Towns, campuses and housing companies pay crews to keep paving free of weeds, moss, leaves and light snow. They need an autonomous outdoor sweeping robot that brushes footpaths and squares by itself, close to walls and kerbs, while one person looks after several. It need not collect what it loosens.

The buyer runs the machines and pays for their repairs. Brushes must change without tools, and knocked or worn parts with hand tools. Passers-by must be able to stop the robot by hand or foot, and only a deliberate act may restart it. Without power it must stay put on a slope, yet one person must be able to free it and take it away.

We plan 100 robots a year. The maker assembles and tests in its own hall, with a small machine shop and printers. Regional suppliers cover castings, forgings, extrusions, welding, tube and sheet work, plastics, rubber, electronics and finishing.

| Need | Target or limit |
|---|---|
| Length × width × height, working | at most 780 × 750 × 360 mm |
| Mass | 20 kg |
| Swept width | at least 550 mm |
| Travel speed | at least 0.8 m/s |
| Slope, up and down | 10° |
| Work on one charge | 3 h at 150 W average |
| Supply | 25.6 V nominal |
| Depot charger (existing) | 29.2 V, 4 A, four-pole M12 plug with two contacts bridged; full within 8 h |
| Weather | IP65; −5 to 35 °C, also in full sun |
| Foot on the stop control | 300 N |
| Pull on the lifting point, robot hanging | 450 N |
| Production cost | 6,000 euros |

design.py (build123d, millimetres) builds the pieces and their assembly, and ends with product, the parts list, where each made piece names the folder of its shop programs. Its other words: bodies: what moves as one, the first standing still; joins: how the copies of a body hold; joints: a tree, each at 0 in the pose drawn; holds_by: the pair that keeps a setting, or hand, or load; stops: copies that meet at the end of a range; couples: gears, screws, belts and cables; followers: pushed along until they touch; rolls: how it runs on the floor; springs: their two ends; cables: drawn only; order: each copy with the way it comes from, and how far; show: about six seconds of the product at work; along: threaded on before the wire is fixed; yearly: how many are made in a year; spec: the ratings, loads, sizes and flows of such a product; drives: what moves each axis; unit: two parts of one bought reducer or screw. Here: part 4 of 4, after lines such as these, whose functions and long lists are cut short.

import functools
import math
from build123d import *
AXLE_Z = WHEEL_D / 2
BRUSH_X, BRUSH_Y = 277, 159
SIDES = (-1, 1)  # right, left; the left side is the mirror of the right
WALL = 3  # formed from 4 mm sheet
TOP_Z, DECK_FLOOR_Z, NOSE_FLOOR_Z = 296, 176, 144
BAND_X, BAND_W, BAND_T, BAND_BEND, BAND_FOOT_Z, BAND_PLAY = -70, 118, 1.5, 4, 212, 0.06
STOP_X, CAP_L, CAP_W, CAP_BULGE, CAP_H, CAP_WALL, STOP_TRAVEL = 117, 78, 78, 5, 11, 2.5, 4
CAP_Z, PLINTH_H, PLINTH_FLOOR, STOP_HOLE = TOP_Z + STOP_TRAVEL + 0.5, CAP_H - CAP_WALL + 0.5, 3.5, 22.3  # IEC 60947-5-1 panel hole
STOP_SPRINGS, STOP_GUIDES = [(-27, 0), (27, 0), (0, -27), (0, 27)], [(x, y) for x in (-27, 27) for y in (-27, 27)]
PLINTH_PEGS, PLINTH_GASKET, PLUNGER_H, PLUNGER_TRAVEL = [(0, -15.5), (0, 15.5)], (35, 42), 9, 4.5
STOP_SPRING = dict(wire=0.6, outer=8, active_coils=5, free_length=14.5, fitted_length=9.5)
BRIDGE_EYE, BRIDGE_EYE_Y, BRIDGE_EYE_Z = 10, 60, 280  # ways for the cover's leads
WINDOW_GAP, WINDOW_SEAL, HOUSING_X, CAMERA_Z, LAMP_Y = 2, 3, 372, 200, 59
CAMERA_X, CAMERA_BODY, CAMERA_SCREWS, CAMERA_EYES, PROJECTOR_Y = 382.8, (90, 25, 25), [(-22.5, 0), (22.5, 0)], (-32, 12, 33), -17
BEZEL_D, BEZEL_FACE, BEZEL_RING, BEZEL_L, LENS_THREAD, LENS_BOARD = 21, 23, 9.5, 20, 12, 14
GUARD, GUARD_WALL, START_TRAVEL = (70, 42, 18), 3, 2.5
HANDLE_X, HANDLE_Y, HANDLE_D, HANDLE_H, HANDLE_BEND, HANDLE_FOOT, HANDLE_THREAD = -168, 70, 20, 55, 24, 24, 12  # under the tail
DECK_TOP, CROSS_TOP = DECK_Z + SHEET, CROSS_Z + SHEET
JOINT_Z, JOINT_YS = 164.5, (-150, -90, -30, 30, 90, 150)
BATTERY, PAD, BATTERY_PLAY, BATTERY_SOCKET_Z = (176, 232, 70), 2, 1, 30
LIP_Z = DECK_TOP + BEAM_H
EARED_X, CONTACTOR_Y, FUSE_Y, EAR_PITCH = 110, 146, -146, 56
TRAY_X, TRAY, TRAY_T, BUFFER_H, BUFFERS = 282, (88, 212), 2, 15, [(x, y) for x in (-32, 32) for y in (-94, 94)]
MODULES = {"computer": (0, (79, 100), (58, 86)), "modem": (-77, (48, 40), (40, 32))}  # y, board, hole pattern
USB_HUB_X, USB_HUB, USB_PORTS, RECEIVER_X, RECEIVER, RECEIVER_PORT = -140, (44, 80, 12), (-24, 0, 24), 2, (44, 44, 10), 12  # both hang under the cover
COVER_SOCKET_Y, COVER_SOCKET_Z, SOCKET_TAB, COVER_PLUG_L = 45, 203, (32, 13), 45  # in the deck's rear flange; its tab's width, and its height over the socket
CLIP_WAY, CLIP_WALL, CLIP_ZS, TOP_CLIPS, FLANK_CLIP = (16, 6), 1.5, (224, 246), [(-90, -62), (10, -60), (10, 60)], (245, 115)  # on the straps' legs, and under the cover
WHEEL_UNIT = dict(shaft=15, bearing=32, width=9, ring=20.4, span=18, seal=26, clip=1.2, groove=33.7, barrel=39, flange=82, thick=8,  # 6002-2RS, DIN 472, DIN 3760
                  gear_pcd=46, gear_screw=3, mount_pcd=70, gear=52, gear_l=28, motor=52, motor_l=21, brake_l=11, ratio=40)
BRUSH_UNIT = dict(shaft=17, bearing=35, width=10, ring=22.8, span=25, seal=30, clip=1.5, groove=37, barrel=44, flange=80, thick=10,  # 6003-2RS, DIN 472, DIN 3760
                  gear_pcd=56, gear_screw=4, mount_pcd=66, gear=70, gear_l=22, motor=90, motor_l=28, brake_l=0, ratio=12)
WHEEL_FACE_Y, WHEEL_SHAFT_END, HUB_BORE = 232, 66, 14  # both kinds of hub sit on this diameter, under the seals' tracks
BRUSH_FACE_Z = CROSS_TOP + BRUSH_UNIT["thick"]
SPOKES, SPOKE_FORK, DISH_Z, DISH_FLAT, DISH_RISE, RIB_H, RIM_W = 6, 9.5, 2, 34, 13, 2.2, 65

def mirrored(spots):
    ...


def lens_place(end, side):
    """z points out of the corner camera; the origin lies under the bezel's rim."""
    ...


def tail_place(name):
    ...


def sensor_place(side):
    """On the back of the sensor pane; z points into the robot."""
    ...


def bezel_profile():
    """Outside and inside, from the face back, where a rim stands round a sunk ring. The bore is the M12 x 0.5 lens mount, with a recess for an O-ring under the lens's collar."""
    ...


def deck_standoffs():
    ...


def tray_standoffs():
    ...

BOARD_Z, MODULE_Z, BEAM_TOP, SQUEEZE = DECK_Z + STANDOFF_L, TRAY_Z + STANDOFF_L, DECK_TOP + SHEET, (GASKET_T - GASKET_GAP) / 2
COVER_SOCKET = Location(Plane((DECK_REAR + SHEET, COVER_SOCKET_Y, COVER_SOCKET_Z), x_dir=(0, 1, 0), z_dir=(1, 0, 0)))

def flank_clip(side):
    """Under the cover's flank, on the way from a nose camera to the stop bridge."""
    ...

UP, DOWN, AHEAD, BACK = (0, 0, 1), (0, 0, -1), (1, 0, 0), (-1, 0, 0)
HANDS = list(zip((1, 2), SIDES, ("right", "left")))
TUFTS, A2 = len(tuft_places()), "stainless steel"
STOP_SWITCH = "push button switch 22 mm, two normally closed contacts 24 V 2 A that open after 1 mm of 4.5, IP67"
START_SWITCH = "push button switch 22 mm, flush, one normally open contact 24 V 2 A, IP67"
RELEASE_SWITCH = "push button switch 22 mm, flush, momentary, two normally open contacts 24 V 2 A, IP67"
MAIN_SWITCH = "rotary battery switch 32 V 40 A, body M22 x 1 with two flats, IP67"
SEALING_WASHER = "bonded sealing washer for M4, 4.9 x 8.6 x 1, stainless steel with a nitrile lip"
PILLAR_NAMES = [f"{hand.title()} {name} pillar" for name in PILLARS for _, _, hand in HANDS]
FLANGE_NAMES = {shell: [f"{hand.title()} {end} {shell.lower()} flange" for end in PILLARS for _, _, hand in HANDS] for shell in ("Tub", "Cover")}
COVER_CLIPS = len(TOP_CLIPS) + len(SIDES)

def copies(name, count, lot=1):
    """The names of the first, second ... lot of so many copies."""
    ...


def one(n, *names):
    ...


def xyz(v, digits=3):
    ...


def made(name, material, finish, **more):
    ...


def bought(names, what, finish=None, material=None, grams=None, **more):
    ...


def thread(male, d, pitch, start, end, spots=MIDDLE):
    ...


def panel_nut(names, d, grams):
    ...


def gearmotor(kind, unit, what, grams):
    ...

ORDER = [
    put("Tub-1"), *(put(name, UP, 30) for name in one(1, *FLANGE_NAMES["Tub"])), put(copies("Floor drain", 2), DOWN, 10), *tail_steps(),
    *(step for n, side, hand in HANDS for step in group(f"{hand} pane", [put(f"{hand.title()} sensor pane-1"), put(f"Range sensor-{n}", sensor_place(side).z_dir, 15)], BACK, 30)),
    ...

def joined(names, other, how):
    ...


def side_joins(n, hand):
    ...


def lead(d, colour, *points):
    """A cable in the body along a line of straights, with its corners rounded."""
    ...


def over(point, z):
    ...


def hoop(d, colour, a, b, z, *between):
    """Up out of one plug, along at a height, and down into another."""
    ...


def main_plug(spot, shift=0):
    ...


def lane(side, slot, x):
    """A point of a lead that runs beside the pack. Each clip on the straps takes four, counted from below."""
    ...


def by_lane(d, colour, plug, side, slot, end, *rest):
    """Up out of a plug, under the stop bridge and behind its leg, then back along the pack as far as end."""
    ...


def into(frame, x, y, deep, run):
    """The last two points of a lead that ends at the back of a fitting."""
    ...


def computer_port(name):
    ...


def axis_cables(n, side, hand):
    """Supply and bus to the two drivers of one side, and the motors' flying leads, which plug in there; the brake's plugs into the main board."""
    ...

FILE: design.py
def supply_cables():
    socket, switch, high = Vector(BATTERY[0] / 2 + 12, 0, LIP_Z + PAD + BATTERY_SOCKET_Z), tail_place("switch"), 236
    fuse, minus, port = [Vector(EARED_X, FUSE_Y + y, DECK_TOP + 30) for y in (14, -14)], main_plug("battery", 3.6), main_plug("pack port")
    contact = lambda x, y: Vector(EARED_X + x, CONTACTOR_Y + y, DECK_TOP + 46)
    return [lead(4, "red", socket + (0, -5, 0), socket + (34, -5, 0), (137, fuse[0].Y, high + 2), over(fuse[0], high + 2), fuse[0]),
            lead(4, "red", fuse[1], over(fuse[1], lane(-1, 4, 0).Z), lane(-1, 4, 80), lane(-1, 4, -130), (-180, -90, 240), *into(switch, 5, 0, 30, 20)),
            by_lane(4, "red", main_plug("battery", -3.6), -1, 5, -126, (-174, -88, 245), *into(switch, -5, 0, 30, 27)),
            lead(4, "black", socket + (0, -16, 0), socket + (16, -16, 0), over(minus, 210), minus),
            lead(4, "blue", socket + (0, 14, 0), (port.X, 14, socket.Z), over(port, socket.Z + 4), port),
            by_lane(4, "black", main_plug("charger"), -1, 6, -122, (-168, -86, 250), (-190, -20, 244), *into(tail_place("socket"), 2, 2, 19, 20)),
            *(lead(4, "red", plug, over(plug, high), (x, plug.Y, high), (x, tab.Y, high + 6), over(tab, high + 6), tab)
              for plug, x, tab in ((main_plug("contactor", 3.6), 154, contact(8, -9)), (main_plug("contactor", -3.6), 160, contact(8, 9)))),
            lead(3, "grey", main_plug("coil"), over(main_plug("coil"), high - 1), (134, 66, high - 1), (134, 112, high), over(contact(-8, -9), high + 4), contact(-8, -9)),
            *(by_lane(3, colour, main_plug(key), side, 2, -140, *into(tail_place(key), -4 * side, 4, 37, 18)) for key, side, colour in (("start", 1, "green"), ("release", -1, "blue")))]


def sensor_cables():
    high, behind, camera = MODULE_Z + 46, HOUSING_X - 25, computer_port("camera")
    cables = [hoop(4, "red", main_plug("computer"), computer_port("supply"), high), hoop(3, "black", computer_port("modem"), (TRAY_X - 21, MODULES["modem"][0], MODULE_Z + 6), high - 14),
              lead(4, "black", camera, over(camera, high + 4), (behind - 15, 0, high + 4), (behind + 5, 0, CAMERA_Z), (CAMERA_X, 0, CAMERA_Z))]
    for _, side, hand in HANDS:
        lamp, eye = main_plug(f"{hand} lamp"), main_plug(f"{hand} range")
        cables += [lead(2.5, "white", lamp, over(lamp, high + 6), (behind - 15, side * LAMP_Y, high + 6), (behind + 5, side * LAMP_Y, CAMERA_Z), (HOUSING_X + 3, side * LAMP_Y, CAMERA_Z)),
                   lead(2.5, "grey", eye, over(eye, high), (240, side * 100, high), (305, side * 108, 205), *into(-sensor_place(side), 0, 0, 9, 26))]
    for slot, (d, colour, plug, y) in enumerate(((3.5, "yellow", main_plug("stop"), 4), (2.5, "red", main_plug("hub"), 0), (4, "black", computer_port("hub"), -4)), 4):  # to the cover's socket
        ends = into(Plane(COVER_SOCKET), y, 0, 15, 15)
        cables.append(by_lane(d, colour, plug, 1, slot, -150, (ends[0].X + 8, 88, lane(1, slot, 0).Z), over(ends[0], lane(1, slot, 0).Z + 2 * (slot - 4)), *ends))
    return cables


def cover_cables():
    """They are clipped to the cover alone. Those of hub and stop switch end in one plug, on a service loop of half a metre in the tail, so that the cover is laid aside before it is unplugged."""
    hub, clipped, plug = Vector(USB_HUB_X, 0, TOP_Z - WALL - USB_HUB[2] / 2), TOP_Z - WALL - CLIP_WALL - CLIP_WAY[1] / 2, Plane(COVER_SOCKET).from_local_coords((0, 0, COVER_PLUG_L))
    front, receiver = hub + (USB_HUB[0] / 2 - 1, 0, 0), Vector(RECEIVER_X - RECEIVER[0] / 2 + 1, 0, TOP_Z - WALL - RECEIVER[2] / 2)
    loop = [plug, plug + (32, 0, 0), *map(Vector, ((-106, -60, 212), (-160, -60, 224), (-160, 66, 238), (-106, 66, 248), (-106, -30, 258)))]
    through = lambda x, y, z, reach=14: [(x + reach, y, z), (x - reach, y, z)]
    (rear_clip, side_clip, _), tab = TOP_CLIPS, Vector(STOP_X + 4, -5.4, TOP_Z + PLINTH_FLOOR - 33.5)
    cables = [lead(5, "black", *(p + (0, 0, 2.4) for p in loop), (-190, -30, 268), hub - (50, 0, 0), hub - (USB_HUB[0] / 2 - 1, 0, 0)),
              lead(3.5, "yellow", tab, tab - (0, 30, 0), (tab.X + 4, -BRIDGE_EYE_Y - 1, BRIDGE_EYE_Z - 3), (74, -BRIDGE_EYE_Y - 3, BRIDGE_EYE_Z + 3), *through(side_clip[0], side_clip[1] - 3, clipped), *through(*rear_clip, clipped),
                   (-135, -64, 270), (-165, -64, 266), (-165, -30, 257), *(p - (0, 0, 2.6) for p in loop[::-1])),
              lead(2.5, "black", (BAND_X + 3, 0, receiver.Z), (BAND_X + 14, 0, receiver.Z), receiver + (-14, RECEIVER_PORT, 0), receiver + (0, RECEIVER_PORT, 0)),
              lead(3, "black", receiver - (0, RECEIVER_PORT, 0), (BAND_X - 12, -RECEIVER_PORT, receiver.Z), front + (16, 0, 0), front)]
    for side, port in zip(SIDES, USB_PORTS[::2]):
        eye, flank = side * (BRIDGE_EYE_Y - 2), [flank_clip(side).from_local_coords((x, 0, CLIP_WALL + CLIP_WAY[1] / 2)) for x in (-16, 16)]
        cables += [lead(3, "black", *into(lens_place("nose", side), 0, 0, BEZEL_L + 7, 16)[::-1], (315, side * 140, 240), *flank, *through(STOP_X, eye, BRIDGE_EYE_Z + 2, 30), *through(side_clip[0], eye, clipped),
                        (-60, eye - side * 4, hub.Z), front + (24, port, 0), front + (0, port, 0)),
                   lead(3, "black", *into(lens_place("tail", side), 0, 0, BEZEL_L + 7, 14)[::-1], (hub.X, side * 100, 272), hub + (0, side * 66, 0), hub + (0, side * (USB_HUB[1] / 2 - 1), 0))]
    return cables


product = {
    "name": "Autonomous outdoor sweeping robot",
    "yearly": 100,
    "pieces": {
        **made("Cover", "ASA", "white plastic"), **made("Tub", "ABS", "black plastic"), **made("Band", "aluminium 5052-H32", "black paint"), **made("Window", "PC", "clear"),
        **{k: v for name in [*PILLAR_NAMES, "Right band spacer", "Left band spacer", *FLANGE_NAMES["Cover"], "Stop bridge", "Switch guard", "Neck", "Brush socket"] for k, v in made(name, "PA12", "black plastic").items()},
        **{k: v for name in FLANGE_NAMES["Tub"] for k, v in made(name, "PA12", "black paint").items()},
        **made("Camera housing", "PA12", "#d8d5cc plastic"), **made("Stop cap", "PA12", "#e02424 plastic"), **made("Stop plinth", "PA12", "#e02424 paint"), **made("Radome", "PA12", "black paint"), **made("Stop spring", "stainless steel 304", "stainless steel"),
        **made("Right sensor pane", "resin", "black plastic"), **made("Left sensor pane", "resin", "black plastic"),
        **made("Bezel", "aluminium 6061-T6", "aluminium", threads=thread(False, LENS_THREAD, 0.5, 0, bezel_profile()[1][5][1])),
        **{k: v for name in ("Deck", "Crossmember", "Axle beam", "Battery strap", "Handle brace", "Camera bracket", "Tray", "Tail plate") for k, v in made(name, "aluminium 5052-H32", "aluminium").items()},
        **{k: v for name in ("Battery pad", "Leg gasket", "Neck gasket", "Sink gasket", "Radome gasket", "Plinth gasket", "Pillar gasket", "Handle gasket") for k, v in made(name, "foam", "black foam").items()},  # closed-cell EPDM
        **made("Projector gasket", "foam", "light grey foam"), **made("Gusset", "aluminium 6061-T6", "aluminium"), **made("Belly sink", "aluminium 6061-T6", "black anodised"),
        **made("Main board", "FR4", "green"), **made("Driver board", "FR4", "green"),
        **made("Wheel cartridge", "aluminium 6061-T6", "black anodised"), **made("Brush cartridge", "aluminium 6061-T6", "black anodised"),
        **{k: v for name in ("Wheel sleeve", "Brush sleeve", "Leg bush", "Neck bush", "Pillar bush") for k, v in made(name, "aluminium 6061-T6", "aluminium").items()},
        **made("Wheel hub", "aluminium 6061-T6", "black anodised"), **made("Brush hub", "aluminium 6061-T6", "red anodised"),
        **made("Wheel shaft", "stainless steel 303", "stainless steel"), **made("Spindle", "stainless steel 303", "stainless steel"),
        **made("Leg", "aluminium A356", "black paint"), **made("Wheel centre", "PA6-GF30", "black plastic"), **made("Tyre", "rubber EPDM", "#f2c80f rubber"), **made("Brush disc", "PP", "#3c4044 plastic"),
        **bought("Right tuft, Left tuft", "bundle of crimped PP brush filament 1.0 mm, folded over a wire staple", "#d81e1e plastic", "PP bristle", 2.6),
        **gearmotor("Wheel", WHEEL_UNIT, "planetary gearbox 40:1 with brushless motor 24 V 55 W 3000 rpm, Hall sensors, encoder and spring-applied brake 0.2 N m 4 W", (170, 130, 45, 115, 62, 10, 75)),
        **gearmotor("Brush", BRUSH_UNIT, "planetary gearbox 12:1 with flat brushless motor 24 V 90 W 2000 rpm, Hall sensors and encoder", (190, 90, 110, 260, 170, 10)),
        **bought("Battery", "LiFePO4 battery pack 25.6 V 20 Ah, 40 A, with protection board, thermistor and a service port for 6 A", "#2850a0 plastic", "ABS", 4500),
        **bought("Contactor", "DC contactor 40 A, coil 24 V 2 W", "black plastic", "PA6", 70), **bought("Fuse holder", "blade fuse holder 32 V 40 A", "black plastic", "PA6", 18),
        **bought("Fuse", "blade fuse ATO 32 V 30 A", "green plastic", "PA6", 1.5),
        **bought("Main switch", MAIN_SWITCH, "black plastic", "PA6", 22, threads=thread(True, 22, 1, 0, -12)), **bought("Switch knob", MAIN_SWITCH, "red plastic", "PA6", 4),
        **bought("Stop switch", STOP_SWITCH, "stainless steel", "stainless steel", 24, threads=thread(True, 22, 1, 0, -16)),
        **bought("Stop plunger", STOP_SWITCH, "red plastic", "PA6", 2),
        **bought("Start switch", START_SWITCH, "stainless steel", "stainless steel", 24, threads=thread(True, 22, 1, 0, -16)), **bought("Start plunger", START_SWITCH, "green plastic", "PA6", 2),
        **bought("Release switch", RELEASE_SWITCH, "stainless steel", "stainless steel", 24, threads=thread(True, 22, 1, 0, -16)), **bought("Release plunger", RELEASE_SWITCH, "blue plastic", "PA6", 2),
        **bought("Cover socket", "panel socket M12 A, 12 contacts, shielded, body M16 x 1.5 with two flats, 30 V, 1.5 A", "nickel", "brass", 16, threads=thread(True, 16, 1.5, 0, -15) + thread(False, 12, 1, 4, -5)),
        **bought("Cover plug", "cable plug M12 A, 12 contacts, shielded, for two leads, 30 V, 1.5 A", "black plastic", "PA6", 18, threads=thread(True, 12, 1, 4, -3)),
        **bought("Handle", "bow handle 20 round, 140 between centres, 55 high, glass-filled nylon with M6 brass bushes, for 1000 N", "black plastic", "PA6-GF30", 95, threads=thread(False, 6, 1, 0, -HANDLE_THREAD, mirrored([(0, HANDLE_Y)]))),
        **bought("Floor drain", "one-way duckbill drain grommet for a 10 mm hole in 3 mm, EPDM", "black rubber", "rubber EPDM", 0.7),
        **bought("Charge socket", "sealed charging socket M12 A, 4 contacts, body M16 x 1.5 with two flats, flange 23 with a seat for a 16 x 1.5 O-ring, 250 V, 4 A", "nickel", "brass", 16, threads=thread(True, 16, 1.5, 0, -15) + thread(False, 12, 1, 4, -5)),
        **bought("Socket cap", "sealing cap for an M12 socket, with its own seal, IP67", "black plastic", "PA6", 2, threads=thread(True, 12, 1, 4, -3)),
        **bought("Cable clip, Cover clip", "self-adhesive cable clip 20 x 20, open at one side, for leads to 6 mm", "black plastic", "PA6", 1),
        **bought("Vent", "membrane vent plug M12 x 1.5, IP68", "black plastic", "PA6", 2, threads=thread(True, 12, 1.5, 0, -10)),
        **panel_nut("Stop nut, Start nut, Release nut, Switch nut", 22, 4.5), **panel_nut("Socket nut, Cover socket nut", 16, 4.7), **panel_nut("Vent nut", 12, 2.3),
        **bought("Computer", "vision computer module on its carrier, cooled through its heat spreader, 12 V 15 W", "black paint", "aluminium", 175),
        **bought("USB hub", "USB 2.0 hub with 5 ports and locking sockets, in a case with an adhesive pad, own supply 12 V 0.6 W", "black plastic", "ABS", 35),
        **bought("Satellite receiver", "RTK GNSS receiver in a case with an adhesive pad, USB 5 V 0.7 W", "blue plastic", "ABS", 20), **bought("Modem", "LTE modem module with antenna, USB 5 V 2 W", "blue plastic", "FR4", 14),
        **bought("Antenna", "active dual-band GNSS patch antenna 3.3 V", "white plastic", "ceramic", 55),
        **bought("Depth camera", "stereo depth camera, USB 5 V 3.5 W", "aluminium", "aluminium", 75, threads=thread(False, 3, 0.5, 0, 4, CAMERA_SCREWS)),
        **bought("Corner camera", "board camera 14 x 14 with sealed M12 lens, USB 5 V 1 W", "black plastic", "PC", 9, threads=thread(True, LENS_THREAD, 0.5, -0.6, 2 - BEZEL_L)),
        **bought("Lamp", "LED spot module 12 V 1 W", "aluminium", "aluminium", 12), **bought("Range sensor", "time-of-flight range sensor module with sealed cover glass, 3.3 V 0.1 W", "black plastic", "FR4", 2),
        **bought("Thermal pad", "self-adhesive acrylic thermal gap pad 6 mm, 3 W/mK", "grey rubber", "rubber", 9), **bought("Computer pad", "self-adhesive acrylic thermal gap pad 34 x 58 x 6, 3 W/mK", "grey rubber", "rubber", 29),
        **bought("Seam seal", "closed-cell EPDM foam sealing strip 5.4 x 7, by the metre", "black foam", "foam", 14), **bought("Window seal", "closed-cell EPDM foam sealing strip 12 x 3, by the metre", "black foam", "foam", 3),
        **bought("Buffer foot, Buffer head", "rubber bobbin mount 15 x 15, tapped M4 x 4.5 at both ends", "zinc steel", "zinc steel", 2.3, threads=thread(False, 4, 0.7, 0, 4.5)),
        **bought("Buffer rubber", "rubber bobbin mount 15 x 15, tapped M4 x 4.5 at both ends", "black rubber", "rubber", 2.4),
        **bought("Wheel inner ring, Wheel outer ring", "BEARING 6002"), **bought("Brush inner ring, Brush outer ring", "BEARING 6003"),
        **bought("Wheel seal", "rotary shaft seal 15 x 26 x 7, type AS, nbr", "black rubber", "rubber NBR", 5.5), **bought("Brush seal", "rotary shaft seal 17 x 30 x 7, type AS, nbr", "black rubber", "rubber NBR", 7.4),
        **bought("Wheel circlip", "bore circlip DIN 472 32 x 1.2, groove 33.7 x 1.3", "blackened steel", "spring steel", 2.3, flexible=True),
        **bought("Brush circlip", "bore circlip DIN 472 35 x 1.5, groove 37 x 1.6", "blackened steel", "spring steel", 3.3, flexible=True),
        **bought("Hub circlip", "shaft circlip DIN 471 14 x 1, groove 13.4 x 1.1", "blackened steel", "spring steel", 0.65, flexible=True),
        **bought("Brush clip", "R-clip 3.2 mm, for 12 to 16 mm pin, DIN11024, stainless A2", "stainless steel", "stainless spring steel 301", 8.9, flexible=True),
        **bought("Wheel key, Brush key", "parallel key DIN6885 A 5 x 5 x 16, steel C45", "steel", "steel C45", 2.9),
        **bought("Hub shim", "shim ring 14 x 20 x 1, stainless steel, DIN 988", A2, A2, 1.3),
        **bought("Gear screw ring", "flat sealing ring DIN 7603 A 3.5 x 6 x 1, aluminium", "aluminium", "aluminium", 0.05), **bought("Neck screw ring", "flat sealing ring DIN 7603 A 5 x 9 x 1, aluminium", "aluminium", "aluminium", 0.11),
        **bought("Guide washer", "large or penny washer ISO7093 M3, 9 x 0.8, zinc steel", "zinc steel", "zinc steel", 0.35),
        **bought("Leg O-ring", "ORING 56x2"), **bought("Neck O-ring", "ORING 44x2.5"),

        **bought("Stop O-ring, Start O-ring, Release O-ring, Switch O-ring", "ORING 22x1.5"), **bought("Socket O-ring", "ORING 16x1.5"), **bought("Vent O-ring, Lens O-ring", "ORING 12x1.5"),
        **bought("Pillar insert, Band insert, Radome insert, Hub insert", "INSERT M4x8"), **bought("Guide insert", "INSERT M3x4"),
        **bought("Frame nut, Gusset nut", "CLINCH M5"), **bought("Deck standoff, Tray standoff", "STANDOFF M3x8"),
        **bought("Buffer stud", "STUD M4x8"), **bought("Deck stud", "STUD M4x12"), **bought("Housing stud", "STUD M4x20"), **bought("Strap stud", "STUD M5x12"),
        **bought("Housing nut, Deck nut", "ISO10511 M4"), **bought("Strap nut", "ISO7040 M5"),
        **bought("Sealing washer", SEALING_WASHER, A2, A2, 0.22), **bought("Sealing lip", SEALING_WASHER, "black rubber", "rubber NBR", 0.02),
        **bought("Radome washer, Housing washer, Buffer washer", "ISO7089 M4"), **bought("Axle washer", "ISO7089 M6", A2),
        **bought("Camera screw", "ISO7380 M3x14"), **bought("Guide screw, Board screw, Module screw", "ISO7380 M3x6"), **bought("Tray screw", "ISO7380 M4x6"), **bought("Radome screw", "ISO7380 M4x12", A2), **bought("Gusset screw", "ISO7380 M5x8"),
        **bought("Short pillar screw", "ISO7380 M4x16", A2), **bought("Long pillar screw", "ISO7380 M4x20", A2), **bought("Band screw", "ISO7380 M4x8", A2), **bought("Axle screw", "ISO7380 M6x16", A2),
        **bought("Wheel gear screw", "ISO4762 M3x14", A2), **bought("Brush gear screw, Hub screw", "ISO4762 M4x12", A2), **bought("Cartridge screw", "ISO4762 M4x16", A2),
        **bought("Sink screw", "ISO4762 M3x8"),
        **bought("Frame screw", "ISO4762 M5x10"), **bought("Neck screw", "ISO4762 M5x25", A2), **bought("Leg screw, Handle screw", "ISO4762 M6x20"), **bought("Socket screw", "TAPPING 4.2x13", A2)},
    "bodies": {
        "body": ["Tub-1"],
        **{f"{hand} wheel": [*one(n, "Wheel shaft", "Wheel carrier", "Wheel key", "Wheel hub", "Wheel centre", "Tyre", "Axle washer", "Axle screw"),
                             *copies("Wheel inner ring", 2, n), *copies("Hub insert", SPOKES, n), *copies("Hub screw", SPOKES, n)] for n, _, hand in HANDS},
        **{f"{hand} brush": [*one(n, "Spindle", "Brush carrier", "Hub shim", "Brush key", "Brush hub", "Hub circlip", "Brush socket", "Brush disc", "Brush clip"),
                             *copies("Brush inner ring", 2, n), *copies("Socket screw", 6, n), *copies(f"{hand.title()} tuft", TUFTS)] for n, _, hand in HANDS},
        **{f"{hand} {kind.lower()} rotor": [f"{kind} rotor-{n}"] for kind in ("Wheel", "Brush") for n, _, hand in HANDS},
        "stop cap": ["Stop cap-1", *copies("Guide insert", 4), *copies("Guide washer", 4), *copies("Guide screw", 4)],
        "stop plunger": ["Stop plunger-1"], "start plunger": ["Start plunger-1"], "release plunger": ["Release plunger-1"], "switch knob": ["Switch knob-1"]},
    # Screws that pass a shell or end in plastic have a dry nylon patch, since liquid threadlocker cracks ABS and ASA; the others go in with medium threadlocker, and every nut on a stud has a locking insert. Neither is a join here
    "joins": [
        *(join for n, _, hand in HANDS for join in side_joins(n, hand)),
        *(join for k, name in enumerate(PILLAR_NAMES) for join in ([name + "-1", "Cover-1", "glue"], [f"Pillar insert-{k + 1}", name + "-1", "press"])),
        *joined(copies("Deck standoff", len(deck_standoffs())) + copies("Deck stud", 6), "Deck-1", "press"),
        *joined(copies("Housing stud", 4) + copies("Buffer stud", 4) + copies("Frame nut", len(JOINT_YS)), "Crossmember-1", "press"),
        *joined(copies("Strap stud", 4), "Axle beam-1", "press"), *joined(copies("Tray standoff", len(tray_standoffs())), "Tray-1", "press"), *joined(copies("Radome insert", 3), "Radome-1", "press"),
        *joined(copies("Guide insert", 4), "Stop cap-1", "press"), ["Fuse-1", "Fuse holder-1", "press"],
        *joined([*copies("Bezel", 4), "Stop bridge-1"], "Cover-1", "glue"), ["Switch guard-1", "Tub-1", "glue"], ["Projector gasket-1", "Depth camera-1", "glue"], ["Computer pad-1", "Crossmember-1", "glue"],
        *(join for shell, names in FLANGE_NAMES.items() for join in joined(one(1, *names), shell + "-1", "glue")), *(["Seam seal-1", name, "glue"] for name in one(1, *FLANGE_NAMES["Tub"])),
        *joined(["USB hub-1", "Satellite receiver-1", *copies("Cover clip", COVER_CLIPS)], "Cover-1", "glue"), ["Tail plate-1", "Tub-1", "glue"], *joined(copies("Floor drain", 2), "Tub-1", "snap"),
        *joined(copies("Thermal pad", 4), "Deck-1", "glue"), *joined(copies("Battery pad", 2), "Axle beam-1", "glue"), *joined(copies("Battery pad", 2, 2), "Battery-1", "glue"),
        ["Antenna-1", "Cover-1", "glue"], ["Window-1", "Camera housing-1", "glue"], ["Window seal-1", "Camera housing-1", "glue"]],
    "joints": [
        *({"name": f"{hand} wheel{part}", "type": "hinge", "on": "body", "moves": f"{hand} wheel{part}", "at": [0, side * WHEEL_FACE_Y, AXLE_Z], "axis": [0, 1, 0]} for part in ("", " rotor") for _, side, hand in HANDS),
        *({"name": f"{hand} brush{part}", "type": "hinge", "on": "body", "moves": f"{hand} brush{part}", "at": [BRUSH_X, side * BRUSH_Y, BRUSH_FACE_Z], "axis": [0, 0, 1]} for part in ("", " rotor") for _, side, hand in HANDS),
        {"name": "stop", "type": "slide", "on": "body", "moves": "stop cap", "at": [STOP_X, 0, CAP_Z], "axis": [0, 0, -1], "range": [0, STOP_TRAVEL]},  # it can also rock by 3.5 degrees
        {"name": "plunger", "type": "slide", "on": "body", "moves": "stop plunger", "at": [STOP_X, 0, CAP_Z], "axis": [0, 0, -1], "range": [0, PLUNGER_TRAVEL]},
        *({"name": key, "type": "slide", "on": "body", "moves": f"{key} plunger", "at": xyz(tail_place(key).origin), "axis": xyz(-tail_place(key).z_dir, 5), "range": [0, START_TRAVEL]} for key in ("start", "release")),
        {"name": "main switch", "type": "hinge", "on": "body", "moves": "switch knob", "at": xyz(tail_place("switch").origin), "axis": xyz(tail_place("switch").z_dir, 5), "range": [0, 90], "holds_by": ["Switch knob-1", "Main switch-1"]}],
    "stops": [{"joint": "stop", "at": 0, "between": ["Guide washer-1", "Stop plinth-1"]}, {"joint": "stop", "at": STOP_TRAVEL, "between": ["Stop cap-1", "Stop plinth-1"]}],
    "followers": [{"joint": "plunger", "between": ["Stop plunger-1", "Stop cap-1"], "toward": -1}],  # by the switch's own spring
    "springs": [{"copy": f"Stop spring-{k + 1}", "from": ["body", [STOP_X + x, y, TOP_Z + PLINTH_FLOOR]], "to": ["stop cap", [STOP_X + x, y, TOP_Z + PLINTH_FLOOR + STOP_SPRING["fitted_length"]]]} for k, (x, y) in enumerate(STOP_SPRINGS)],
    "couples": [{"follows": f"{hand} {kind.lower()} rotor", "drive": f"{hand} {kind.lower()}", "ratio": unit["ratio"], "between": one(n, f"{kind} rotor", f"{kind} carrier"), "unit": True}
                for kind, unit in (("Wheel", WHEEL_UNIT), ("Brush", BRUSH_UNIT)) for n, _, hand in HANDS],
    "drives": [{"joint": f"{hand} {kind.lower()}", "by": one(n, f"{kind} stator", f"{kind} rotor"), "rated": rated, "peak": peak, "speed": speed, "brake": kind == "Wheel"}
               for kind, rated, peak, speed in (("Wheel", 5, 6, 450), ("Brush", 4.2, 8.4, 1000)) for n, _, hand in HANDS],  # the drivers hold the wheels to 6 of their 10, so that the nose stays down
    "rolls": {"along": [1, 0, 0], "wheels": [[f"{hand} wheel", f"Tyre-{n}"] for n, _, hand in HANDS]},
    # Rails. Pack 25.6 V, 30 A: battery, fuse, main switch, main board. Motor rail 25.6 V, 22 A at peak: main board, contactor, main board, then for each driver a 10 A fuse and a lead of 2 x 1 mm2.
    # Logic rail 25.6 V, 4 A, ahead of the contactor; a branch of it, fused at 1 A, runs in the bus leads and feeds the drivers' controllers and the encoders.
    # 12 V, 3 A from the main board, 2.4 A at work: computer, lamps and, fused at 1 A, the USB hub. 3.3 V from the main board: controller, inertial sensor, range sensors.
    # 5 V from the computer's USB: depth camera and modem; its third port goes to the hub. 5 V from the hub's five ports: four corner cameras and the receiver, which feeds the antenna through its coaxial lead.
    # On the boards each job has a plug of its own series, pin count or gender, so that no lead fits a socket with another pin-out.
    # The cover has one plug, whose 12 contacts carry the hub's link and supply and both contacts of the stop switch; with it pulled, the stop circuit is open.
    # Each motor (wheel 3 A, brush 8 A at peak) has its own driver, with a phase lead and an encoder lead; the drivers hang on the main board's CAN bus.
    # The stop switch feeds a relay on the main board that holds itself. Through it go the contactor's coil, the precharge, the drivers' enable line and both wheel brakes (0.17 A each, on their own output),
    # The controller reads the stop's second contact, the start key and the relay's output. It can only switch off: on tilt, on a lifted nose (inertial sensor, brush current), on a pack over 55 C (its thermistor), when the depth camera's pictures stop, and with a tenth of the charge left.
    # Precharge: 100 ohm into 1760 uF, switched on for one second before the contactor closes; nothing else hangs on the motor rail but 1.2 mA of dividers.
    # Charging, 29.2 V, 4 A: socket, then on the main board a 5 A fuse, diodes and the charging relay, then the lead to the pack's service port, whose third core is the thermistor's.
    # The charging relay is fed by the charger, and pulls in only with the pilot contacts bridged and the pack over 2 C.
    # The charger's plug bridges the socket's two pilot contacts; that pulls in a second relay, which breaks the stop circuit ahead of the start key, so that nothing can be driven with the cord on.
    # The release key on the tail feeds both brakes from the service port or, ahead of the charging relay, from a spare battery at the charge socket, through a diode each and fused at 1 A, for as long as it is held: the robot can be wheeled by its handle with the switch off, the main fuse blown or the stop pressed.
    "cables": [*supply_cables(), *(cable for hand in HANDS for cable in axis_cables(*hand)), *sensor_cables(), *cover_cables()],
    "order": ORDER,
    "show": [{"move": {"right brush": 360, "left brush": -360}, "seconds": 1},
             {"move": {"roll": 800, "right brush": 1800, "left brush": -1800}, "seconds": 3, "steady": True},
             {"move": {"roll": 400, "right brush": 2520, "left brush": -2520}, "seconds": 1.5},
             {"move": {"stop": STOP_TRAVEL}, "seconds": 0.3}, {"move": {"stop": 0}, "seconds": 0.3}],
    "spec": {"grams": 20000, "volts": 25.6, "watts": 150, "ip": 65, "run_hours": 3,
             "loads": [{"on": "Stop cap-1", "newtons": 300, "way": xyz(DOWN)}, {"on": "Handle-1", "newtons": 450, "way": xyz(BACK)}]},  # a foot on the cap; twice the weight, hanging by the handle
}
